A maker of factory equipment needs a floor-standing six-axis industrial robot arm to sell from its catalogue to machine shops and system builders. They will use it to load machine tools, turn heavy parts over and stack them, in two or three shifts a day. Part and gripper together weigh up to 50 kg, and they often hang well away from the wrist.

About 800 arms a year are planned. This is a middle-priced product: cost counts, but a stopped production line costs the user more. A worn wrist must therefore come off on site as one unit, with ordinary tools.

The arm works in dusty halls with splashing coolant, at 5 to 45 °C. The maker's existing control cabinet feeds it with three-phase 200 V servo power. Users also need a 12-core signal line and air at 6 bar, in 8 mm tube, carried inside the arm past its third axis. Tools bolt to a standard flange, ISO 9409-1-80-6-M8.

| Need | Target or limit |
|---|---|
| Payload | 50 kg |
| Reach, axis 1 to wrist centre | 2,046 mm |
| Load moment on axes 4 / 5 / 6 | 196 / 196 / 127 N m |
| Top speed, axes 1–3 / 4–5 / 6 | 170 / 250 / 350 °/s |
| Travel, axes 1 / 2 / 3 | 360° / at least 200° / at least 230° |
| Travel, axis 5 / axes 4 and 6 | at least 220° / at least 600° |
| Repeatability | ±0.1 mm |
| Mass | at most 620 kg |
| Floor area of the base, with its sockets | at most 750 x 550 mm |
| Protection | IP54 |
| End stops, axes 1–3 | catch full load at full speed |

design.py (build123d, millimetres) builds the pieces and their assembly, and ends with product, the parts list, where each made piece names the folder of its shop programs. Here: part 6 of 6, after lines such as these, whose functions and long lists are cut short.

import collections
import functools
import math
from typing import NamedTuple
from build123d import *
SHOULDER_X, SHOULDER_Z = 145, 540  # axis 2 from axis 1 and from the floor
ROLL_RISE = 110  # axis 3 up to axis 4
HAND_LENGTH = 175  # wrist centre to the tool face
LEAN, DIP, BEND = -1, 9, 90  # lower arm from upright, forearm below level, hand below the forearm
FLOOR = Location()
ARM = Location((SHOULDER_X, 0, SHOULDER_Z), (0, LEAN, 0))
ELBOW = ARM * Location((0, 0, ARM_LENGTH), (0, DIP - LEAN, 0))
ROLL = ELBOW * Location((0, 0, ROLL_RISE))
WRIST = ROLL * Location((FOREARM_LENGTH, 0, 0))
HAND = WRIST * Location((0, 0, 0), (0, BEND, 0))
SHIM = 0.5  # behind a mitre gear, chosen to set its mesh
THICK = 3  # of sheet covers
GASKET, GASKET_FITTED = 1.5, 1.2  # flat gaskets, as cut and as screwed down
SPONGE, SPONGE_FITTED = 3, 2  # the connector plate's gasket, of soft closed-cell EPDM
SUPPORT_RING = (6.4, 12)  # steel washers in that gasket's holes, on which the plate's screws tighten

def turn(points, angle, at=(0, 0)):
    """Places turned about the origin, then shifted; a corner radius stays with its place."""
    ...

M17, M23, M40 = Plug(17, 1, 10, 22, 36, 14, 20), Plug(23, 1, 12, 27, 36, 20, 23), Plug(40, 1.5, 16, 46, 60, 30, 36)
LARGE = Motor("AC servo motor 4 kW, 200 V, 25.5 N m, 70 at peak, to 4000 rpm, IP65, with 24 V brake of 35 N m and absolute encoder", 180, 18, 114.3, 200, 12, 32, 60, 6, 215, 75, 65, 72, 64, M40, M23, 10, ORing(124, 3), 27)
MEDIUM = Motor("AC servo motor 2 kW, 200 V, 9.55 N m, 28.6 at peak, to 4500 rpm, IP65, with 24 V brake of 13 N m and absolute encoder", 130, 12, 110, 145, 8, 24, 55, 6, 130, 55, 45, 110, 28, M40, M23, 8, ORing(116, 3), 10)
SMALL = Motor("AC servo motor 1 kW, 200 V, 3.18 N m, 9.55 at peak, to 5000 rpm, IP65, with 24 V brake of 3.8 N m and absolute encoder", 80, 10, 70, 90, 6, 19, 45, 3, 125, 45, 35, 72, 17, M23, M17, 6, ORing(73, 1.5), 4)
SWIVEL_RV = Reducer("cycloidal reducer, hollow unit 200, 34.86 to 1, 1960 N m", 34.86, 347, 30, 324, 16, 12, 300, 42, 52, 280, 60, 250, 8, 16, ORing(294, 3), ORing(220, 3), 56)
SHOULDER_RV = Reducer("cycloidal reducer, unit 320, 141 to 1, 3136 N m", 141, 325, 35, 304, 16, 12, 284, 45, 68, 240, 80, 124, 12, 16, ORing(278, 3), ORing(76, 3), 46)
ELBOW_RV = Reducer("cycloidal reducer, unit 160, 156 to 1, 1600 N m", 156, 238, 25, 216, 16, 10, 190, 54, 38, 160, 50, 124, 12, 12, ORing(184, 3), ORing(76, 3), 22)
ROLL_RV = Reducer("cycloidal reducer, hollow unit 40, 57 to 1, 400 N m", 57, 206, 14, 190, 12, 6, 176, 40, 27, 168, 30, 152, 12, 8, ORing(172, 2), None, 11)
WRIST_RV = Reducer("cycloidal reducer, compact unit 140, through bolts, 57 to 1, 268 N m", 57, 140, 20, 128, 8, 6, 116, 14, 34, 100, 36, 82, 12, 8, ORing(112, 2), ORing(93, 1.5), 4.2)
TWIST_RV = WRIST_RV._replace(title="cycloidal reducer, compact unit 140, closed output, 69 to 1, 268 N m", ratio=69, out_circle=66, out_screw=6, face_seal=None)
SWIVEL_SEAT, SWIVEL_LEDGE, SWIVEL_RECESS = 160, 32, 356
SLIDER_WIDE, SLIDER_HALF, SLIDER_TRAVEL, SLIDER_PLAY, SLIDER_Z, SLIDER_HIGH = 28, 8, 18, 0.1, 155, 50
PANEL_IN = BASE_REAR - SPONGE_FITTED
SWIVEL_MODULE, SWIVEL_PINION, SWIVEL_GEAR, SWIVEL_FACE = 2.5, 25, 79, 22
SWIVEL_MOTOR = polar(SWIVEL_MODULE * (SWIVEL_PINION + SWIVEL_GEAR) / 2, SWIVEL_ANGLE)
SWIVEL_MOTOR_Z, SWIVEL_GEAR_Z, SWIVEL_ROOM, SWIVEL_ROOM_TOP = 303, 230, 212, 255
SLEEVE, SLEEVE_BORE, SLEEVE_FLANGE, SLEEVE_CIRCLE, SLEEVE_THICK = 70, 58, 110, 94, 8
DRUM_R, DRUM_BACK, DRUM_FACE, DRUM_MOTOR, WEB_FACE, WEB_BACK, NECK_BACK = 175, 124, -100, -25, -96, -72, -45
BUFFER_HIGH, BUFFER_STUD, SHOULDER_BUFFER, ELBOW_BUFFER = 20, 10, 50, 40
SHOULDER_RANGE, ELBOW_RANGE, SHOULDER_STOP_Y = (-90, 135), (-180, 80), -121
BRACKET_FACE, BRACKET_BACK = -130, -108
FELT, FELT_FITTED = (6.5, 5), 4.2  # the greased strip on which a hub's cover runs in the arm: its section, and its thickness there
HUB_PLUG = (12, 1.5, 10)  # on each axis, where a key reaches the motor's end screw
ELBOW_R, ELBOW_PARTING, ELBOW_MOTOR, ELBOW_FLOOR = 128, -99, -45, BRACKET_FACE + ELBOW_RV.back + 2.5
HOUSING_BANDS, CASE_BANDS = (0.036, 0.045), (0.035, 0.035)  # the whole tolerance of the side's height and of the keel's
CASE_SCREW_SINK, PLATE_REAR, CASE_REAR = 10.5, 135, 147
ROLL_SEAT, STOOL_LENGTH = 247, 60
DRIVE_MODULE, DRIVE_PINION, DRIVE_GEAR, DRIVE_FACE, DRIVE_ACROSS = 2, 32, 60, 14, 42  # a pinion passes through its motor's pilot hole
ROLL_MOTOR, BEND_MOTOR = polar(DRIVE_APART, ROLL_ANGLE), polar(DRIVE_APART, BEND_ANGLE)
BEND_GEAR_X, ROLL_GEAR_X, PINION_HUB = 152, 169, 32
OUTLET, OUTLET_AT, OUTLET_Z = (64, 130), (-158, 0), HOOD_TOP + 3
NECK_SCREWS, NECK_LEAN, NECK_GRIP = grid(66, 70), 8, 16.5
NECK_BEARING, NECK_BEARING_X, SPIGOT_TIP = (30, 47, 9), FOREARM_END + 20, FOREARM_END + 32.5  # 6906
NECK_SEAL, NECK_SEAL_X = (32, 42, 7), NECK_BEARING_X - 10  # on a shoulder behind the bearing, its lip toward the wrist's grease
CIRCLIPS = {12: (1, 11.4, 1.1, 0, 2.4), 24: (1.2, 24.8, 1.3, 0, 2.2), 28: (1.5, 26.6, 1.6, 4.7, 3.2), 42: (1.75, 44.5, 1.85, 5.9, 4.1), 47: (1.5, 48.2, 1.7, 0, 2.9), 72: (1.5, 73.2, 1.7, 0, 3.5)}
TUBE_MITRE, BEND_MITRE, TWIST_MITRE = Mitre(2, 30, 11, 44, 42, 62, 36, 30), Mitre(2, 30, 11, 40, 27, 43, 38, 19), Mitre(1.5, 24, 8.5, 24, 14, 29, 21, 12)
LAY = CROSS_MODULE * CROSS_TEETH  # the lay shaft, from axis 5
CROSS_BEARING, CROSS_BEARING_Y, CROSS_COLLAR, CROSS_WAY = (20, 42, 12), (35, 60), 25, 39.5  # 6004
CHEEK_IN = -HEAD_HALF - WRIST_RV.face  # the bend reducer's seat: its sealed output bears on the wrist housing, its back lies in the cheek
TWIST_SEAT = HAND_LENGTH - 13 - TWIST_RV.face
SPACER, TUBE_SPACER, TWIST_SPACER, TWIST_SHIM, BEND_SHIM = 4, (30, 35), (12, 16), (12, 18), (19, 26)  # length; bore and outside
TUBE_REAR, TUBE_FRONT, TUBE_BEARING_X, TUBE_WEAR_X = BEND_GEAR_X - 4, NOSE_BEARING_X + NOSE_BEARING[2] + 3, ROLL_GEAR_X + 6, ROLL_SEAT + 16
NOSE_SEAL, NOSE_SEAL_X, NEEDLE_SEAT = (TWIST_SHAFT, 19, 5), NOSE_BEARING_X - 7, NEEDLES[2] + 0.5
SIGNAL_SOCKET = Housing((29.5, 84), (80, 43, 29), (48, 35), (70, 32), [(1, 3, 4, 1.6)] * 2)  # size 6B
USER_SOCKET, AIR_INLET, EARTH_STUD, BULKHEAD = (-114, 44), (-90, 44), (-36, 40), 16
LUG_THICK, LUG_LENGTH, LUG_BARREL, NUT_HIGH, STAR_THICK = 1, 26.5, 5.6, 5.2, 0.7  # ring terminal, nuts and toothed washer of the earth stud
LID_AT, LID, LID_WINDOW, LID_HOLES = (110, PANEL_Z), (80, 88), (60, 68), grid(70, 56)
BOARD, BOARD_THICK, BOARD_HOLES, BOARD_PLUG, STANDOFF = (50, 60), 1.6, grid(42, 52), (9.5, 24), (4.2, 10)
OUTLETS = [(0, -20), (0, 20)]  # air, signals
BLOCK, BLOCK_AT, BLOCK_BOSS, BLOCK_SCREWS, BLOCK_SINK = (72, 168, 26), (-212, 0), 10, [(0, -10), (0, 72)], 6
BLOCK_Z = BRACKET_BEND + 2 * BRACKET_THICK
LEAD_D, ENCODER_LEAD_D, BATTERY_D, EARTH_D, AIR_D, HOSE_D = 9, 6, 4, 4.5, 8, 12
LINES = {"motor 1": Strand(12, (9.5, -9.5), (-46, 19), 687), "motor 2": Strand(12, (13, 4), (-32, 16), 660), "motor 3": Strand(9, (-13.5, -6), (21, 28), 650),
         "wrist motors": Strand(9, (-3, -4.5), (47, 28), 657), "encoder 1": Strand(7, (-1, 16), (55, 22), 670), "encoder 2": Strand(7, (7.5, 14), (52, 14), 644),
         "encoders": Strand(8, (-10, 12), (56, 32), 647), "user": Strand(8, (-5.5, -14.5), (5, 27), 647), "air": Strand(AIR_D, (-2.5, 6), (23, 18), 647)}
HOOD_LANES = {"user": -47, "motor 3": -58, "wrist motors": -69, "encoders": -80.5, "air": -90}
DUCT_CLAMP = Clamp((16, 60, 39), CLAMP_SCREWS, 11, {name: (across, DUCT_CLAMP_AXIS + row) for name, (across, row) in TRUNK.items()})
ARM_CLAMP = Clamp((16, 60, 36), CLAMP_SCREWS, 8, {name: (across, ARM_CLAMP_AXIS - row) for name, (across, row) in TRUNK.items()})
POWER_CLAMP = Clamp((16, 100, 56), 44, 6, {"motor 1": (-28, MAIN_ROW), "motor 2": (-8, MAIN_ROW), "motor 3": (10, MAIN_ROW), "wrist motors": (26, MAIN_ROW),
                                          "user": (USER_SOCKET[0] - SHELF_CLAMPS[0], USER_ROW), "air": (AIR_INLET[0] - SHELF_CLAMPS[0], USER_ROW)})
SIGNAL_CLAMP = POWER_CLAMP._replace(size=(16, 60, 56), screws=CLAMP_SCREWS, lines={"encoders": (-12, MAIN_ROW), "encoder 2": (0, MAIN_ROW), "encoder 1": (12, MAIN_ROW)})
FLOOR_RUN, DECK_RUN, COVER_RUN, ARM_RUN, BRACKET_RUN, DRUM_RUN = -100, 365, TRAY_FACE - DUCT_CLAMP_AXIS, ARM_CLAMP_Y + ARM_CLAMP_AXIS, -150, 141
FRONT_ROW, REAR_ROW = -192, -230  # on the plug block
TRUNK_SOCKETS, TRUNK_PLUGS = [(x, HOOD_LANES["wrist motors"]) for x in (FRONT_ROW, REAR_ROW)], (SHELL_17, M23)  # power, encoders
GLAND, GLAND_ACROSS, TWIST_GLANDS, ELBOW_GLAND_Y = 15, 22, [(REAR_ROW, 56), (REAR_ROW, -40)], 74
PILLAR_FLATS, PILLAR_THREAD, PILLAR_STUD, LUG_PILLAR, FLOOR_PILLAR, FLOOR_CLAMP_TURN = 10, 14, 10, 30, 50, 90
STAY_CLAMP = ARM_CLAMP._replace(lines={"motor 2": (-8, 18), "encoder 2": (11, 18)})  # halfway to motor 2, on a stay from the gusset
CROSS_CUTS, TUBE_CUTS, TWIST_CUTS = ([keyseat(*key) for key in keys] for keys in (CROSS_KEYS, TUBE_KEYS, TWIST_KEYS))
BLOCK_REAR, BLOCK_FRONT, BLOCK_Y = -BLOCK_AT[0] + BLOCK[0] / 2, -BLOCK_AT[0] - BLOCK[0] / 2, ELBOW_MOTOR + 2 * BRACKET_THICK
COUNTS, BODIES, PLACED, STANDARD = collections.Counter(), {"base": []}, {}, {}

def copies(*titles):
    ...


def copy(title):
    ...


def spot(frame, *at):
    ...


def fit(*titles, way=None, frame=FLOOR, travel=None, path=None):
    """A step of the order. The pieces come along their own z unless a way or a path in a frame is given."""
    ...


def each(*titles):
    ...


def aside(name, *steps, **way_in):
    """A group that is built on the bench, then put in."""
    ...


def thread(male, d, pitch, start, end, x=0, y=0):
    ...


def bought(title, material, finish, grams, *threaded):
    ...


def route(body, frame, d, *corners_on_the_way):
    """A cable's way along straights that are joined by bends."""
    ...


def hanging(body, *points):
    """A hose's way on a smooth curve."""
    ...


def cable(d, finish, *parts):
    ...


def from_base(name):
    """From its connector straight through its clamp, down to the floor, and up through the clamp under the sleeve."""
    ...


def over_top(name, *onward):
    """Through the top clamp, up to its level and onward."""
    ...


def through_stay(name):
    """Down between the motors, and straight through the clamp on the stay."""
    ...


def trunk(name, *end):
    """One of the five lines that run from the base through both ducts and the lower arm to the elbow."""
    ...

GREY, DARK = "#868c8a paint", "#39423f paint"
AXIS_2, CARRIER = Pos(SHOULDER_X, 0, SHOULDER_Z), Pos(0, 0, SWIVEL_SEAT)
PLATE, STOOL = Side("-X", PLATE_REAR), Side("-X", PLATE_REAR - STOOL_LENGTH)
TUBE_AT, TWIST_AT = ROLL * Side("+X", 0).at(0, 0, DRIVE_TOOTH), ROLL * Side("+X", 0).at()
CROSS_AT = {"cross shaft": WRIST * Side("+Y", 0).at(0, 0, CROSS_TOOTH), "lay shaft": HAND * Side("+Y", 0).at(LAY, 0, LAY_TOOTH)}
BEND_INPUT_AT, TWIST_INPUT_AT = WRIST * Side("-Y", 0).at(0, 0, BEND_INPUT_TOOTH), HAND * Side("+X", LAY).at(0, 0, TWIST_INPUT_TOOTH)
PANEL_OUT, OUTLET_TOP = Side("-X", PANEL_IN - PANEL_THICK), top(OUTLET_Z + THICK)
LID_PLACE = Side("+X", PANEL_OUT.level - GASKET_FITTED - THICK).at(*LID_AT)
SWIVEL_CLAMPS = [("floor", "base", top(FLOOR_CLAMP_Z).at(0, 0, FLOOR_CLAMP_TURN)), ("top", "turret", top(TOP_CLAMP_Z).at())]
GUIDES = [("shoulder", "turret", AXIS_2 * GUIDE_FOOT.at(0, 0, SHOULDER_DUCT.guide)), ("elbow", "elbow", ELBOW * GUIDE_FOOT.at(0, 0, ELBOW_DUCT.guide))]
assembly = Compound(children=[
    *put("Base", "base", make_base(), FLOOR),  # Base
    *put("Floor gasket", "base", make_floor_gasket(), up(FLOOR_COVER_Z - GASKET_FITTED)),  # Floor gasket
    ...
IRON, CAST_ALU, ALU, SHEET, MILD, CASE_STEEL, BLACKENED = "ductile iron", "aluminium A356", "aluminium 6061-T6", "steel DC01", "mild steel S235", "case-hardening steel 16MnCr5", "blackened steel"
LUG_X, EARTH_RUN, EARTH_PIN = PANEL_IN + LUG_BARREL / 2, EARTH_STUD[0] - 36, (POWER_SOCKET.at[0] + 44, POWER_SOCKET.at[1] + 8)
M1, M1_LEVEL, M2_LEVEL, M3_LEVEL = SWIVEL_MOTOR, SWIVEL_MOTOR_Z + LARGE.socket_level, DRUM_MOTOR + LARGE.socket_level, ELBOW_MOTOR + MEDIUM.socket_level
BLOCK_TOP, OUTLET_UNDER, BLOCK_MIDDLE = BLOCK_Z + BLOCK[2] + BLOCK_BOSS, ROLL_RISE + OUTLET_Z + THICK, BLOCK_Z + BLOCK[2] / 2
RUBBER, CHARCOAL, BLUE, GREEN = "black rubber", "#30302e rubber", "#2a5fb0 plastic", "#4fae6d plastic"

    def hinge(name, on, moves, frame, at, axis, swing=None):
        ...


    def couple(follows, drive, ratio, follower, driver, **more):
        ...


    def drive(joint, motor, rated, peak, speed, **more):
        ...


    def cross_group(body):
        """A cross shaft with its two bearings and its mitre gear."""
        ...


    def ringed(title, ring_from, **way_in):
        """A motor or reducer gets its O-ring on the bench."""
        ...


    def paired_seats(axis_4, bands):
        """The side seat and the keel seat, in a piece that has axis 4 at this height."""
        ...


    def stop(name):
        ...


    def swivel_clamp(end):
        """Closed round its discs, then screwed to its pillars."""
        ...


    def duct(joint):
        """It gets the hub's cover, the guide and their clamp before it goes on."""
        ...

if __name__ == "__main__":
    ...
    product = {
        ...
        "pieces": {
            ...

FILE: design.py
            **{name: bought(f"mitre gear, module {gear.module}, {gear.teeth} teeth, bore {gear.bore} S7 with keyway, case-hardened", CASE_STEEL, BLACKENED, grams)
               for name, gear, grams in (("Tube mitre", TUBE_MITRE, 250), ("Bend mitre", BEND_MITRE, 200), ("Twist mitre", TWIST_MITRE, 55))},
            **{f"Spacer {sizes[0]}": bought("ground spacer ring {} x {} x {}, lengths in steps of 0.05".format(*sizes, SPACER), "steel C45", "bright steel", grams) for sizes, grams in ((TUBE_SPACER, 8), (TWIST_SPACER, 2.7))},
            **{f"Shim {sizes[0]}": bought("shim ring {} x {} x {} to DIN 988".format(*sizes, SHIM), "spring steel", "bright steel", grams) for sizes, grams in ((TWIST_SHIM, 0.6), (BEND_SHIM, 1))},
            **{name: bought("rotary shaft seal {} x {} x {}, type A, nbr".format(*sizes), "rubber", RUBBER, grams) for name, sizes, grams in (("Neck lip seal", NECK_SEAL, 7), ("Nose lip seal", NOSE_SEAL, 2))},
            "Support ring": bought("spacer washer {} x {} x {}".format(*SUPPORT_RING, SPONGE_FITTED), "steel C45", "zinc steel", 1.3),
            "Needle bearing": bought("drawn cup needle bearing HK1212, 12 x 18 x 12", "bearing steel 100Cr6", "bright steel", 9),
            "Sealed needle bearing": bought("drawn cup needle bearing HK1214-2RS, 12 x 16 x 14, sealed and greased for life", "bearing steel 100Cr6", "bright steel", 8),
            "Coupling": bought("bellows coupling 40 x 44, clamp hubs, bores 19 and 12 with keyways, 10 N m, 15 at peak, 1 mm of axial float", "aluminium 7075-T6", "aluminium", 110),
            "Snap ring 12": bought("shaft snap ring SW 12 x 1, groove 11.4 x 1.1", "spring steel", BLACKENED, 0.5),
            "Circlip 28": bought("shaft circlip DIN 471 28 x 1.5, groove 26.6 x 1.6", "spring steel", BLACKENED, 2.9),
            "Bore circlip 42": bought("bore circlip DIN 472 42 x 1.75, groove 44.5 x 1.85", "spring steel", BLACKENED, 5.4),
            **{f"Snap ring {d}": bought("bore snap ring SB {} x {}, groove {} x {}".format(d, *CIRCLIPS[d]), "spring steel", BLACKENED, grams) for d, grams in ((24, 1.1), (47, 3.7), (72, 7))},
            "Large end washer": bought("shaft end washer 40 x 11 x 4", "steel C45", BLACKENED, 36),
            "Small end washer": bought("shaft end washer 25 x 6.6 x 3", "steel C45", BLACKENED, 11),
            "Earth terminal": bought("crimp ring terminal M6, 4-6 mm2", "copper, tinned", "tin", 1.9),
            "Toothed washer": bought("toothed lock washer 6.4 x 11 x 0.7 to DIN 6797 A", "spring steel", "zinc steel", 0.3),
            "Earth nut": {"bought": "ISO4032 M6"},
            "Standoff": {"bought": "STANDOFF M3x10"},
            "Eye bolt": bought("lifting eye bolt M16 to DIN 580, 700 kg", MILD, GREY, 280, thread(True, 16, 2, 0, -27)),
            "Grease nipple": bought("cone-head grease nipple M10x1 to DIN 71412", MILD, "zinc steel", 8, thread(True, 10, 1, 0, -5.5)),
            "Grease plug": bought("taper screw plug DIN906 M10x1, steel, hexagon socket 5", MILD, "zinc steel", 4, thread(True, 10, 1, 0, -8)),
            "Hub plug": bought("taper screw plug DIN906 M12x1.5, steel, hexagon socket 6", MILD, "zinc steel", 7, thread(True, *HUB_PLUG[:2], 0, -HUB_PLUG[2])),
            **{name: bought(f"polyurethane stop buffer {d} x {BUFFER_HIGH}, 92 Shore A, stud M10 x 20", "rubber", RUBBER, grams, thread(True, BUFFER_STUD, 1.5, 0, -2 * BUFFER_STUD))
               for name, d, grams in (("Buffer", SHOULDER_BUFFER, 85), ("Elbow buffer", ELBOW_BUFFER, 58))},
            "Felt strip": bought("felt sealing strip {} x {} to DIN 5419, 545 long, laid in a ring".format(*FELT), "felt", "grey felt", 6),
            "Floor pillar": bought(f"hexagon standoff M6 x {FLOOR_PILLAR}, female-female, {PILLAR_FLATS} across flats, steel", MILD, "zinc steel", 29,
                                   thread(False, 6, 1, 0, PILLAR_THREAD), thread(False, 6, 1, FLOOR_PILLAR, FLOOR_PILLAR - PILLAR_THREAD)),
            "Lug pillar": bought(f"male-female hexagon standoff M6 x {LUG_PILLAR} + {PILLAR_STUD}, {PILLAR_FLATS} across flats, steel", MILD, "zinc steel", 20,
                                 thread(True, 6, 1, 0, -PILLAR_STUD), thread(False, 6, 1, LUG_PILLAR, LUG_PILLAR - PILLAR_THREAD)),
            "Sleeve bushing": bought(f"snap-in bushing for a tube end of {SLEEVE_BORE} mm bore, rounded mouth", "PA6", "black plastic", 16),
            **{name: bought("split strain relief clamp with rubber inserts for cables of " + ", ".join(str(LINES[line].d) for line in sizes.lines) + " mm", "PA6", "black plastic", grams)
               for name, sizes, grams in (("Harness clamp", DUCT_CLAMP, 30), ("Arm clamp", ARM_CLAMP, 30), ("Power clamp", POWER_CLAMP, 80), ("Signal clamp", SIGNAL_CLAMP, 55), ("Stay clamp", STAY_CLAMP, 30))},
            "Plug block": bought("distributor block, IP65: keyed sockets of 14 poles for 400 V 17 A and of 17 poles for 50 V signals; moulded-in leads, three of 4 + 2 cores for motor and brake, four of 6 cores for encoders",
                                 "PA6-GF30", "grey plastic", 420, *[thread(True, size.thread, size.pitch, BLOCK[2], BLOCK[2] + size.socket, x - BLOCK_AT[0], y) for (x, y), size in zip(TRUNK_SOCKETS, TRUNK_PLUGS)]),
            **{name: bought(title, material, finish, grams, thread(False, size.thread, size.pitch, 1, size.socket)) for name, title, material, finish, grams, size in (
                ("Power plug", "circular motor plug M40, 3 + earth + 2 poles, keyed, angled, 630 V 70 A", "zinc", "black paint", 330, M40),
                ("Angled plug", "circular encoder plug M23, 9 poles, keyed, angled, 160 V 7 A", "zinc", "black paint", 95, M23),
                ("Straight plug", "circular motor plug M23, 3 + earth + 2 poles, keyed, straight, 630 V 30 A", "zinc", "nickel", 60, SMALL.power),
                ("Wrist encoder plug", "circular encoder plug M17, 8 poles, keyed, straight, 60 V 3 A", "zinc", "nickel", 40, SMALL.signal),
                ("Trunk power plug", "circular plastic plug, shell 17, 14 poles, keyed, straight, 600 V 17 A", "PA6-GF30", "black plastic", 35, TRUNK_PLUGS[0]),
                ("Trunk signal plug", "circular signal plug M23, 17 poles, keyed, straight, 125 V 7 A", "zinc", "nickel", 60, TRUNK_PLUGS[1]))},
            "Main socket": bought("rectangular connector size 24B, 500 V 70 A, bulkhead housing with a keyed and earthed frame for six modules: three of 2 x 70 A, one of 3 x 40 A, a double one of 20 x 16 A",
                                  "aluminium A380", "grey paint", 420),
            "Signal socket": bought("rectangular connector size 6B, 50 V 5 A, bulkhead housing with a keyed frame for two modules of 12 contacts", "aluminium A380", "grey paint", 170),
            "User socket": bought("panel socket M12 with M16x1.5 body, 12 poles, keyed, 30 V 1.5 A", "brass", "nickel", 21, thread(True, BULKHEAD, 1.5, 0, -15)),
            "Air bulkhead": bought("push-in bulkhead union M16x1.5, 8 mm tube, 10 bar", "brass", "nickel", 38, thread(True, BULKHEAD, 1.5, 0, -15)),
            "Lock nut": bought("lock nut M16x1.5 for panel fittings", "brass", "nickel", 3, thread(False, BULKHEAD, 1.5, 0, 2.8)),
            "Hose elbow": bought("push-in pneumatic elbow M10x1, 12 mm tube, 10 bar", "brass", "nickel", 45, thread(True, 10, 1, 0, -7)),
            **STANDARD},
        "bodies": BODIES,
        "joins": [
            *[[inner, shaft, "press"] for bearing, shaft in (("centre bearing", "Centre gear-1"), ("tube bearing", "Bend tube-1"), ("neck bearing", "Bend tube-1"), ("bend bearing", "Wrist housing-1"),
                                                             *[(f"{body} bearing {k}", copy(body)) for body in CROSS_AT for k in (1, 2)]) for inner in copies(bearing)[:1]],
            *[[name, seat, "press"] for title, seat in (("Standoff", "Battery lid-1"), ("Lip seal 12", "Motor plate-1"), ("Lip seal 32", "Roll reducer carrier-1"), ("Lip seal 55", "Wrist body-1"), ("Lip seal 70", "Base-1"),
                                                        ("rear needles", "Bend tube-1"), ("middle needles", "Bend tube-1"), ("front needles", "Bend tube-1"), ("Wear sleeve 32", "Bend tube-1"),
                                                        ("neck wear sleeve", "Bend tube-1"), ("Neck lip seal", "Forearm-1"), ("Nose lip seal", "Bend tube-1"),
                                                        ("Wear sleeve 55", "Wrist housing-1"), ("Wear sleeve 70", "Cable sleeve-1"), ("Window grommet", "Turret-1"), ("tube bung", "Harness tube-1"),
                                                        ("Support ring", "Panel gasket-1")) for name in copies(title)],
            *[[copy(gear), shaft, "press"] for gear, shaft in (("Bend gear", "Bend tube-1"), ("Tube mitre", "Bend tube-1"), ("shaft mitre", "Twist shaft-1"), ("Bend mitre", "Bend reducer input-1"),
                                                               ("input mitre", "Twist reducer input-1"), *[(body + " mitre", copy(body)) for body in CROSS_AT])],

            *[[copy(clip), seat, "snap"] for clip, seat in (("bend gear clip", "Bend tube-1"), ("Snap ring 47", "Forearm-1"), ("Snap ring 24", "Bend tube-1"), ("Snap ring 12", "Twist shaft-1"),
                                                            ("cross shaft bore clip", "Wrist housing-1"), ("lay shaft bore clip", "Wrist body-1"), ("Snap ring 72", "Wrist body-1"))],
            *[[name, seat, "press"] for title, seat in (("turret dowel", "Swivel reducer carrier-1"), ("shoulder dowel", "Lower arm-1"), ("elbow dowel", "Lower arm-1"), ("case dowels", "Gear case-1"), ("plate dowels", "Gear case-1"),
                                                        ("forearm dowel", "Roll reducer carrier-1"), ("neck dowel", "Forearm-1"), ("reducer 5 dowel", "Bend reducer carrier-1"), ("cheek dowels", "Wrist body-1"),
                                                        ("flange dowel", "Twist reducer carrier-1"), ("Stop pin", "Turret-1"), ("rear stop dowels", "Turret-1"), ("front stop dowels", "Turret-1"),
                                                        ("reducer 5 case pins", "Bend reducer case-1"), ("reducer 6 pins", "Wrist body-1"),
                                                        ("back stop dowels", "Elbow housing-1"), ("fold stop dowels", "Elbow housing-1")) for name in copies(title)],
            *[[copy(joint + " felt"), copy(joint + " hub cover"), "glue"] for joint, *_ in GUIDES], ["Tube foot-1", "Cable sleeve-1", "glue"], ["Harness tube-1", "Tube foot-1", "glue"],
            *[[name, "Stop slider-1", "glue"] for name in copies("crush tube 1", "crush tube 2")], ["Sleeve bushing-1", "Cable sleeve-1", "snap"],
            *[[name, copy(end + " clamp"), "clamp"] for end, *_ in SWIVEL_CLAMPS for name in copies(end + " bung 1", end + " bung 2")],
            ["Coupling-1", "Twist shaft-1", "clamp"], ["Coupling-1", copies("twist motor")[1], "clamp"]],
        # The controller keeps each axis in its range by the absolute encoders. Just beyond it, stops catch the three main axes both ways. The swivel's takes rated load at full speed;
        # those of shoulder and elbow bear the drives' peak torque and a run-in at teaching speed. All are renewed after a crash
        "joints": [
            hinge("swivel", "base", "turret", FLOOR, (0, 0, SWIVEL_SEAT), "+Z", [-180, 180]),
            hinge("shoulder", "turret", "lower arm", ARM, (0, DRUM_FACE, 0), "+Y", [end - LEAN for end in SHOULDER_RANGE]),
            hinge("elbow", "lower arm", "elbow", ELBOW, (0, BRACKET_FACE, 0), "+Y", [end - DIP + LEAN for end in ELBOW_RANGE]),
            hinge("roll", "elbow", "forearm", ROLL, (ROLL_SEAT, 0, 0), "+X", [-360, 360]),
            hinge("bend", "forearm", "hand", WRIST, (0, 0, 0), "+Y", [-125 - BEND, 125 - BEND]),
            hinge("twist", "hand", "flange", HAND, (TWIST_SEAT, 0, 0), "+X", [-360, 360]),
            hinge("slider", "base", "slider", FLOOR, (0, 0, SLIDER_Z), "+Z", [-SLIDER_TRAVEL, SLIDER_TRAVEL]),  # the deck keeps it in its track
            hinge("swivel gear", "turret", "swivel gear", FLOOR, (0, 0, SWIVEL_GEAR_Z), "+Z"),
            hinge("swivel rotor", "turret", "swivel rotor", FLOOR, (*SWIVEL_MOTOR, SWIVEL_MOTOR_Z), "+Z"),
            hinge("shoulder rotor", "turret", "shoulder rotor", AXIS_2, (0, DRUM_MOTOR, 0), "+Y"),
            hinge("elbow rotor", "elbow", "elbow rotor", ELBOW, (0, ELBOW_MOTOR, 0), "+Y"),
            hinge("roll gear", "elbow", "roll gear", ROLL, (ROLL_GEAR_X, 0, 0), "+X"),
            hinge("roll rotor", "elbow", "roll rotor", ROLL, (PLATE_REAR, *ROLL_MOTOR), "+X"),
            hinge("bend input", "hand", "bend input", WRIST, (0, CHEEK_IN, 0), "+Y"),
            hinge("bend tube", "forearm", "bend tube", ROLL, (NECK_BEARING_X, 0, 0), "+X"),
            hinge("bend rotor", "elbow", "bend rotor", ROLL, (PLATE_REAR, *BEND_MOTOR), "+X"),
            hinge("twist input", "hand", "twist input", HAND, (TWIST_SEAT, 0, 0), "+X"),
            hinge("lay shaft", "hand", "lay shaft", HAND, (LAY, CROSS_BEARING_Y[1], 0), "+Y"),
            hinge("cross shaft", "forearm", "cross shaft", WRIST, (0, CROSS_BEARING_Y[1], 0), "+Y"),
            hinge("twist shaft", "forearm", "twist shaft", ROLL, (TUBE_FRONT, 0, 0), "+X")],
        "stops": [{"joint": "slider", "at": way * SLIDER_TRAVEL, "between": [name, "Base-1"]} for way, name in zip((-1, 1), copies("crush tube 1", "crush tube 2"))],
        "followers": [{"joint": "slider", "between": ["Stop slider-1", "Stop pin-1"], "pushed": True}],
        # A couple has one driver. In truth motor 5 also turns 60 / 32 times for each turn of the roll, and motor 6 once for each turn of the roll and once for each turn
        # of the bend; the controller adds these terms, so the bend gears and the cross gears stay in mesh
        "couples": [
            couple("swivel gear", "swivel", SWIVEL_RV.ratio, "Swivel reducer input-1", "Swivel reducer carrier-1", unit=True),
            couple("swivel rotor", "swivel gear", -SWIVEL_GEAR / SWIVEL_PINION, "Swivel pinion-1", "Centre gear-1"),
            couple("shoulder rotor", "shoulder", SHOULDER_RV.ratio, "Shoulder reducer input-1", "Shoulder reducer carrier-1", unit=True),
            couple("elbow rotor", "elbow", -ELBOW_RV.ratio, "Elbow reducer input-1", "Elbow reducer carrier-1", unit=True),
            couple("roll gear", "roll", ROLL_RV.ratio, "Roll reducer input-1", "Roll reducer carrier-1", unit=True),
            couple("roll rotor", "roll gear", -DRIVE_GEAR / DRIVE_PINION, "Roll pinion-1", "Roll gear-1"),
            couple("bend input", "bend", WRIST_RV.ratio - 1, "Bend reducer input-1", "Bend reducer carrier-1", unit=True),
            couple("bend tube", "bend input", -WRIST_RV.ratio / (WRIST_RV.ratio - 1), "Tube mitre-1", "Bend mitre-1"),
            couple("bend rotor", "bend tube", -DRIVE_GEAR / DRIVE_PINION, "Bend pinion-1", "Bend gear-1"),
            couple("twist input", "twist", TWIST_RV.ratio, "Twist reducer input-1", "Twist reducer carrier-1", unit=True),
            couple("lay shaft", "twist input", -1, copy("lay shaft mitre"), copy("input mitre")),
            couple("cross shaft", "lay shaft", -1, copy("cross shaft gear"), copy("lay shaft gear")),
            couple("twist shaft", "cross shaft", 1, copy("shaft mitre"), copy("cross shaft mitre"))],
        # The torques hold to the motors' rated speed. Top speed is reached with a weakened field and less torque, and the controller lowers it with load and reach
        "drives": [
            drive("swivel", "motor 1", 1960, 4900, 170), drive("shoulder", "motor 2", 3050, 7800, 170), drive("elbow", "motor 3", 1260, 3700, 170),
            drive("roll", "roll motor", 260, 670, 250), drive("bend", "bend motor", 250, 670, 250, **{"with": "roll"}), drive("twist", "twist motor", 165, 490, 350, **{"with": "roll"})],
        "tools": [{"on": "Tool flange-1", "at": spot(HAND, HAND_LENGTH, 0, 0), "payload_kg": 50}],
        "carries": [{"on": ["Tool flange-1"], "newtons": 490}],
        # Supply, all from the controller's cabinet through the two main sockets on the base:
        #   servo amplifiers 1 and 2, 200 V, 24 A rated and 66 A for seconds: motors 1 and 2, by 70 A contacts and a 4 x 6 mm2 cable each, with a pair for the brake
        #   servo amplifier 3, 200 V, 11 A and 34 A: motor 3, by 40 A contacts and a 4 x 2.5 mm2 cable of its own in the trunk, with a pair for the brake
        #   servo amplifiers 4 to 6, 200 V, 5 A and 16 A: by 16 A contacts and a 12 x 1 mm2 cable in the trunk (nine phases, earth, the brakes' pair) to the plug block's 14-pole socket,
        #     then a 6 x 1 mm2 lead (three phases, earth, the brake's pair) with a 6-pole M23 plug to each motor
        #   the power socket's six places hold six 70 A contacts, three of 40 A, and twenty of 16 A, of which the wrist's phases take nine and the four brake pairs eight
        #   bundled at 40 C these cores bear 25 A, 14 A and 7 A
        #   the cabinet holds the breakers, and each amplifier trips on overload by its motor's current and time
        #   earth: a core to each motor's frame, and 6 mm2 from the power socket to the earth stud, whose second nut takes the site's own earth lead
        #   brake supply, 24 V, 4.5 A: six spring-closed brakes, 1 A on motors 1 to 3 and 0.4 A on the wrist motors, in the power cables; the cabinet's stop circuit cuts it and the amplifiers
        #   encoder supply, 5 V, 1 A, and serial links: a cable each to motors 1 and 2, the trunk encoder cable (four link pairs, 5 V pair, battery pair, screen) to the plug block's 17-pole socket,
        #     then a lead of three pairs to each motor, with an M23 plug on motor 3 and M17 plugs on the wrist motors; no power plug fits a signal socket
        #   battery board, 3.6 V, 0.3 mA: keeps the six encoders counting, through the signal socket and the encoder cables
        #   user line, 12 cores, 24 V, 1.5 A, and an 8 mm air line, 6 bar: from the base to the outlet plate on the hood
        # The two green air hoses are the user's own, parked on the turret.
        "cables": [
            cable(LINES["motor 1"].d, RUBBER, from_base("motor 1"),
                  over_top("motor 1", *[(M1[0] - LARGE.sockets, M1[1] - M40.length - lead, M1_LEVEL + M40.arm) for lead in (28, 0)])),
            cable(LINES["encoder 1"].d, CHARCOAL, from_base("encoder 1"),
                  over_top("encoder 1", *[(M1[0] + LARGE.sockets, M1[1] - M23.length - lead, M1_LEVEL + M23.arm) for lead in (10, 0)])),
            cable(LINES["motor 2"].d, RUBBER, from_base("motor 2"),
                  over_top("motor 2", *through_stay("motor 2"), (SHOULDER_X, M2_LEVEL + M40.arm, DECK_RUN), (SHOULDER_X, M2_LEVEL + M40.arm, SHOULDER_Z - LARGE.sockets - M40.length))),
            cable(LINES["encoder 2"].d, CHARCOAL, from_base("encoder 2"),
                  over_top("encoder 2", *through_stay("encoder 2"), (58, M2_LEVEL + M23.arm, DECK_RUN + 44), (58, M2_LEVEL + M23.arm, SHOULDER_Z + LARGE.sockets),
                          (SHOULDER_X - M23.length, M2_LEVEL + M23.arm, SHOULDER_Z + LARGE.sockets))),
            cable(LINES["motor 3"].d, RUBBER, *trunk("motor 3", (-60, HOOD_LANES["motor 3"], DRUM_RUN), (-140, HOOD_LANES["motor 3"], 50), (-100, 60, 50), (-100, M3_LEVEL + M40.arm, MEDIUM.sockets),
                                                     (-M40.length, M3_LEVEL + M40.arm, MEDIUM.sockets))),
            cable(LINES["wrist motors"].d, RUBBER, *trunk("wrist motors", (*TRUNK_SOCKETS[0], DRUM_RUN), (*TRUNK_SOCKETS[0], BLOCK_Z + BLOCK[2] + TRUNK_PLUGS[0].length))),
            cable(LINES["encoders"].d, CHARCOAL, *trunk("encoders", (FRONT_ROW + 17, HOOD_LANES["encoders"], DRUM_RUN), (*TRUNK_SOCKETS[1], DRUM_RUN), (*TRUNK_SOCKETS[1], BLOCK_Z + BLOCK[2] + TRUNK_PLUGS[1].length))),
            cable(LINES["user"].d, RUBBER, *trunk("user", (-75, HOOD_LANES["user"], DRUM_RUN), (-125, -28, 157), (OUTLET_AT[0], OUTLETS[1][1], 168), (OUTLET_AT[0], OUTLETS[1][1], OUTLET_UNDER - 15))),
            cable(AIR_D, BLUE, *trunk("air", (-95, HOOD_LANES["air"], DRUM_RUN), (OUTLET_AT[0], HOOD_LANES["air"], 192), (OUTLET_AT[0], OUTLETS[0][1], 192), (OUTLET_AT[0], OUTLETS[0][1], OUTLET_UNDER - 22))),
            cable(EARTH_D, "#9fb52c plastic", route("base", FLOOR, EARTH_D, (LUG_X, EARTH_STUD[0] - LUG_LENGTH + 6, EARTH_STUD[1]), (LUG_X, EARTH_RUN - 5, EARTH_STUD[1]), (PANEL_IN + 40, EARTH_RUN, EARTH_STUD[1]),
                                                    (PANEL_IN + 40, EARTH_PIN[0], 60), (PANEL_IN + 40, *EARTH_PIN), (PANEL_IN + 8, *EARTH_PIN))),
            *[cable(d, finish, route("elbow", ELBOW, d, (FRONT_ROW, gland, BLOCK_TOP), (FRONT_ROW, gland, 120), (FRONT_ROW, y, ROLL_RISE + z + side * SMALL.sockets),
                                     (PLATE.level - SMALL.socket_level - M23.length, y, ROLL_RISE + z + side * SMALL.sockets)))
              for y, z in (ROLL_MOTOR, BEND_MOTOR) for d, finish, gland, side in ((LEAD_D, RUBBER, y, -1), (ENCODER_LEAD_D, CHARCOAL, math.copysign(GLAND_ACROSS, y), 1))],
            *[cable(d, finish, route("elbow", ELBOW, d, (*gland, BLOCK_TOP), (*gland, ROLL_RISE + side * SMALL.sockets), (REAR_ROW, 0, ROLL_RISE + side * SMALL.sockets),
                                     (STOOL.level - SMALL.socket_level - M23.length, 0, ROLL_RISE + side * SMALL.sockets)))
              for d, finish, gland, side in zip((LEAD_D, ENCODER_LEAD_D), (RUBBER, CHARCOAL), TWIST_GLANDS, (1, -1))],
            cable(ENCODER_LEAD_D, CHARCOAL, route("elbow", ELBOW, ENCODER_LEAD_D, (BLOCK_BOSS - BLOCK_FRONT, ELBOW_GLAND_Y, BLOCK_MIDDLE), (-114, ELBOW_GLAND_Y, BLOCK_MIDDLE), (-114, 120, BLOCK_MIDDLE),
                                                  (-114, M3_LEVEL + M23.arm, -MEDIUM.sockets), (-M23.length, M3_LEVEL + M23.arm, -MEDIUM.sockets))),
            cable(BATTERY_D, RUBBER, route("base", LID_PLACE, BATTERY_D, (*BOARD_PLUG, STANDOFF[1] + BOARD_THICK + 7), (*BOARD_PLUG, 48), (SIGNAL_SOCKET.at[0] + 16 - LID_AT[0], 28, 48),
                                           (SIGNAL_SOCKET.at[0] + 16 - LID_AT[0], 28, THICK + GASKET_FITTED + 12))),
            cable(HOSE_D, GREEN, hanging("turret", (119, -91, 732), (80, -91, 728), (0, -104, 672), (-92, -122, 610), (-142, -134, 475), (-175, -190, 385), (-188, -330, 300), (-180, -425, 190), (-130, -445, 75), (-60, -450, 18), (10, -450, 40),
                                         (62, -440, 130), (70, -370, 225), (55, -220, 290), (20, -125, 345), (-30, -116, 425), (-92, -111, 478), (-120, -109, 552), (-76, -90, 628), (20, -62, 702), (85, -59, 730), (119, -59, 732))),
            cable(HOSE_D, GREEN, hanging("turret", (-190, -110, 440), (-190, -150, 438), (-225, -200, 385), (-275, -215, 350), (-295, -215, 290), (-262, -215, 222), (-212, -222, 270), (-215, -232, 360), (-255, -245, 392), (-272, -262, 345),
                                         (-215, -310, 335), (-140, -390, 335), (-60, -430, 290), (20, -462, 232), (35, -470, 140), (0, -475, 55), (-55, -480, 12), (-120, -470, 50),
                                         (-165, -435, 170), (-172, -345, 285), (-192, -250, 325), (-190, -160, 372), (-190, -110, 376)))],
        # The robot is built on an open stand. The harness comes in with the panel, before the clamps, covers and hood; the rubber bungs are slit and go in round it; the gear rooms are greased last
        "order": [
            fit("Base"), fit("Lip seal 70", travel=120), fit("drain plug"),
            *aside("swivel reducer", fit("reducer 1"), fit("reducer 1 ring", way="-Z"),
                   *aside("sleeve", fit("Cable sleeve"), fit("Wear sleeve 70", way="-Z"), fit("Sleeve bushing", way="-Z"), fit("lower sleeve ring", travel=160), fit("upper sleeve ring", travel=20), way="-Z", travel=180), fit("sleeve screws"), way="+Z", travel=130),
            fit("reducer 1 screws"), *aside("swivel stop", *each("Stop slider", "crush tube 1", "crush tube 2"), way="+Z", travel=80),
            fit("Centre gear", travel=80), fit("centre gear screws"), fit("centre bearing", travel=40), fit("Tube foot", way="+Z"), fit("turret dowel"), fit("deck ring", travel=60),
            fit("Turret", travel=100), fit("far turret bolts", travel=520), fit("near turret bolts", path=[(0, 0, 95), (0, -130, 0)]), fit("Stop pin"),
            *aside("swivel drive", fit("motor 1"), fit("motor 1 ring", travel=70), fit("Swivel pinion", way="-Z", travel=80), fit("Large end washer", travel=30), fit("swivel pinion screw"), way="+Z", travel=100), fit("motor 1 screws"),
            *each("swivel plug", "Eye bolt", "Zero pointer"), fit("pointer screws"), fit("Window grommet", travel=40),
            *each("swivel nipple", "Cable stay", "stay screws", "Stay clamp", "stay clamp screws"), fit("Harness tube", travel=450), fit("Lug pillar"),
            *ringed("reducer 2", 80, way="-Y", travel=90), fit("reducer 2 screws"), *ringed("motor 2", 70, way="+Y", travel=80), *each("motor 2 screws", "input 2 screw", "shoulder nipple"), *stop("rear stop"), *stop("front stop"),
            fit("shoulder hub rings"), *aside("arm", fit("Lower arm"), fit("elbow dowel"), fit("shoulder dowel", way="+Y"), way="-Y", travel=80), fit("shoulder bolts"),
            *aside("elbow joint", fit("Elbow housing"), *ringed("reducer 3", 90, way="-Y", travel=90), fit("reducer 3 screws"), *ringed("motor 3", 65, way="+Y", travel=80),
                   *each("motor 3 screws", "input 3 screw", "elbow nipple", "elbow hub rings"), *stop("back stop"), *stop("fold stop"), way="+Y", travel=80),
            fit("elbow bolts"), fit("arm plugs", travel=80), fit("elbow outlet plug"),
            *aside("upper arm",
                   fit("Gear case"), *ringed("reducer 4", 55, way="+X", frame=ROLL, travel=70), fit("reducer 4 screws"), fit("Lip seal 32", way="+X", frame=ROLL), *each("forearm dowel", "roll outlet ring"),
                   fit("Roll gear", way="-X", frame=ROLL), fit("roll gear screws"),
                   *aside("forearm with shafts", fit("Forearm"),
                          *aside("tube", fit("Bend tube"), fit("Wear sleeve 32", way="-X", frame=ROLL, travel=135), fit("neck wear sleeve", travel=70), fit("front needles", travel=170),
                                 fit("middle needles", travel=170), fit("rear needles"), way="+X", frame=ROLL, travel=830),
                          # Each lip seal goes over its shaft on a fitting cone, back first
                          fit("Neck lip seal", travel=70), fit("neck bearing", travel=60), fit("Snap ring 47", travel=50), fit("Spacer 30", travel=50), fit("tube mitre key", way="+X", frame=TUBE_AT),
                          fit("Twist shaft", travel=890), fit("Nose lip seal", travel=50), fit("Snap ring 12", way="+X", frame=ROLL), fit("nose bearing", travel=40),
                          fit("Snap ring 24", travel=30), fit("Spacer 12", travel=30), fit("twist key", way="+X", frame=TWIST_AT), fit("Tube mitre", way="+X", frame=ROLL), fit("shaft mitre", way="+X", frame=ROLL),
                          fit("neck ring", travel=80), fit("neck dowel", travel=90), *each("Hose rail", "rail screws", "roll outlet plug"), way="+X", frame=ROLL, travel=180),
                   fit("upper forearm screws", frame=ROLL, path=[(34, 0, 0), (0, 0, 150)]), fit("lower forearm screws", frame=ROLL, path=[(34, 0, 0), (0, 0, -150)]),
                   fit("tube bearing", way="-X", frame=ROLL), fit("bend gear key", frame=TUBE_AT, path=[(4, 0, 0), (0, 0, -60)]), fit("Bend gear", way="-X", frame=ROLL), fit("bend gear clip", travel=40), fit("plate dowels"),
                   # The motor plate, the forearm's root and the flange guard are bedded in liquid gasket, which isn't drawn
                   *aside("rear cover", fit("Motor plate"), fit("Lip seal 12", way="-X", frame=ROLL), *each("case plug", "case nipple"), way="-X", frame=ROLL), fit("plate screws"),
                   *[step for name in ("bend", "roll") for step in aside(name + " motor unit", fit(name + " motor"), fit(name + " motor ring", travel=55),
                                                                         *each(name.title() + " pinion", name + " washer", name + " pinion screw"), way="-X", frame=ROLL, travel=70)],
                   fit("wrist motor screws"), fit("coupling key", frame=TWIST_AT, path=[(6, 0, 0), (0, 0, -30)]), fit("Coupling", way="-X", frame=ROLL), fit("Motor stool"), fit("twist motor", travel=60), *each("twist motor screws", "case dowels"), way="+Y", travel=300),
            *each("case screws", "keel screws"),
            *aside("wrist", fit("Wrist housing"), fit("Wear sleeve 55", travel=35), *cross_group("cross shaft"),
                   *aside("bend drive", fit("reducer 5"), fit("reducer 5 ring", travel=20), fit("reducer 5 face ring", travel=25), fit("reducer 5 dowel", travel=30), fit("reducer 5 case pins"), fit("Shim 19", way="+Y", travel=30),
                          fit("bend mitre key", frame=BEND_INPUT_AT, path=[(5, 0, 0), (0, 0, -40)]), fit("Bend mitre", way="+Y", travel=30), way="-Y"), fit("reducer 5 bolts"),
                   *aside("hand", fit("Wrist body"), fit("Lip seal 55", travel=60), *cross_group("lay shaft"), fit("reducer 6 pins"),
                          *aside("twist drive", fit("reducer 6"), fit("reducer 6 ring", travel=35), fit("input shim", way="-X", frame=HAND, travel=30),
                                 fit("input mitre key", frame=TWIST_INPUT_AT, path=[(4, 0, 0), (0, 0, -30)]), fit("input mitre", way="-X", frame=HAND, travel=30), way="+X", frame=HAND),
                          *each("Flange guard", "reducer 6 screws", "flange dowel", "Tool flange", "flange screws", "twist outlet plug", "cheek dowels", "wrist plug"), way="+Y", travel=200),
                   fit("bend bearing", travel=50), fit("Snap ring 72", travel=40), fit("Wrist cheek", way="-Y"), *each("cheek screws", "leg screws", "wrist nipple"),
                   *each("cross shaft gear", "lay shaft gear", "cross washers", "cross screws"), fit("Gear gasket", way="+Y"), fit("Gear cover", way="+Y"), fit("gear cover screws"), way="+X", frame=ROLL, travel=100),
            *[fit(f"neck screw {k}", travel=300) for k in range(len(NECK_SCREWS))],
            *aside("panel", fit("Connector plate"), *each("Main socket", "Signal socket", "socket screws", "user inlet", "air inlet"), fit("inlet nuts", travel=30),
                   *each("Earth terminal", "earth screw"), fit("Toothed washer", travel=25), fit("earth nut", travel=25), fit("site earth nut", travel=25),
                   fit("Harness bracket", way="+X"), *each("harness bracket screws", "base clamps", "base clamp screws"), fit("Panel gasket", travel=130), fit("Support ring"), way="-X", travel=130), fit("panel screws"),
            fit("Floor gasket", way="-Z"), *aside("floor", *each("Floor cover", "Floor pillar", "floor pillar screws"), *swivel_clamp("floor"), way="-Z", travel=100), fit("floor cover screws"),
            fit("tube bung"), *swivel_clamp("top"),
            *aside("plug carrier", fit("Plug bracket"), *each("Plug block", "plug block screws"), way="+Y", travel=120), fit("plug bracket screws"),
            *each("motor 1 plugs", "motor 2 plugs", "motor 3 plugs"), fit("wrist motor plugs", travel=20), fit("trunk plugs"),
            fit("Hood", way=(-1, 0, 0.02), frame=ROLL, travel=430), *each("rear hood screws", "front hood screws"),
            *aside("outlets", fit("Outlet plate"), *each("air outlet", "user outlet"), fit("outlet nuts", travel=30), way="+Z", frame=ROLL), fit("outlet screws"),
            *duct("shoulder"), *duct("elbow"), fit("Arm clamp", travel=110), fit("arm clamp screws", travel=110), fit("Arm hatch", way="+Y", travel=20), fit("hatch screws"),
            *aside("battery", fit("Battery lid"), fit("Standoff", way="-X"), *each("Battery board", "board screws"), fit("Lid gasket", travel=40), way="-X"), fit("lid screws"),
            *each("drum elbows", "web elbows")],
        "show": [
            {"move": {"shoulder": 38, "elbow": -2, "bend": -36}, "seconds": 1.1},
            {"move": {"twist": 90}, "seconds": 0.5},
            {"move": {"shoulder": -8, "elbow": -6, "bend": 14}, "seconds": 0.9},
            {"move": {"swivel": 100, "roll": 90, "bend": -60, "twist": -180}, "seconds": 1.3},
            {"move": {"shoulder": 30, "elbow": -45, "bend": -120}, "seconds": 0.9},
            {"move": {"swivel": 0, "shoulder": 0, "elbow": 0, "roll": 0, "bend": 0, "twist": 0}, "seconds": 1.4}],
        "tolerances": {"Elbow housing": {"features": paired_seats(ROLL_RISE, HOUSING_BANDS)}, "Gear case": {"features": paired_seats(0, CASE_BANDS)}},
        "spec": {"grams": 550000, "volts": 200, "ip": 54, "mates": [["Tool flange-1", "PCD 80"]],
                 "loads": [{"joint": "roll", "newton_metres": 196}, {"joint": "bend", "newton_metres": 196}, {"joint": "twist", "newton_metres": 127}],
                 "flows": [{"of": "air", "bar": 6, "in": spot(PANEL_OUT.at(*AIR_INLET), 0, 0, 10), "out": spot(ROLL * OUTLET_TOP.at(*turn(OUTLETS, 0, OUTLET_AT)[0]), 0, 0, 10), "bore": 5}]},
    }
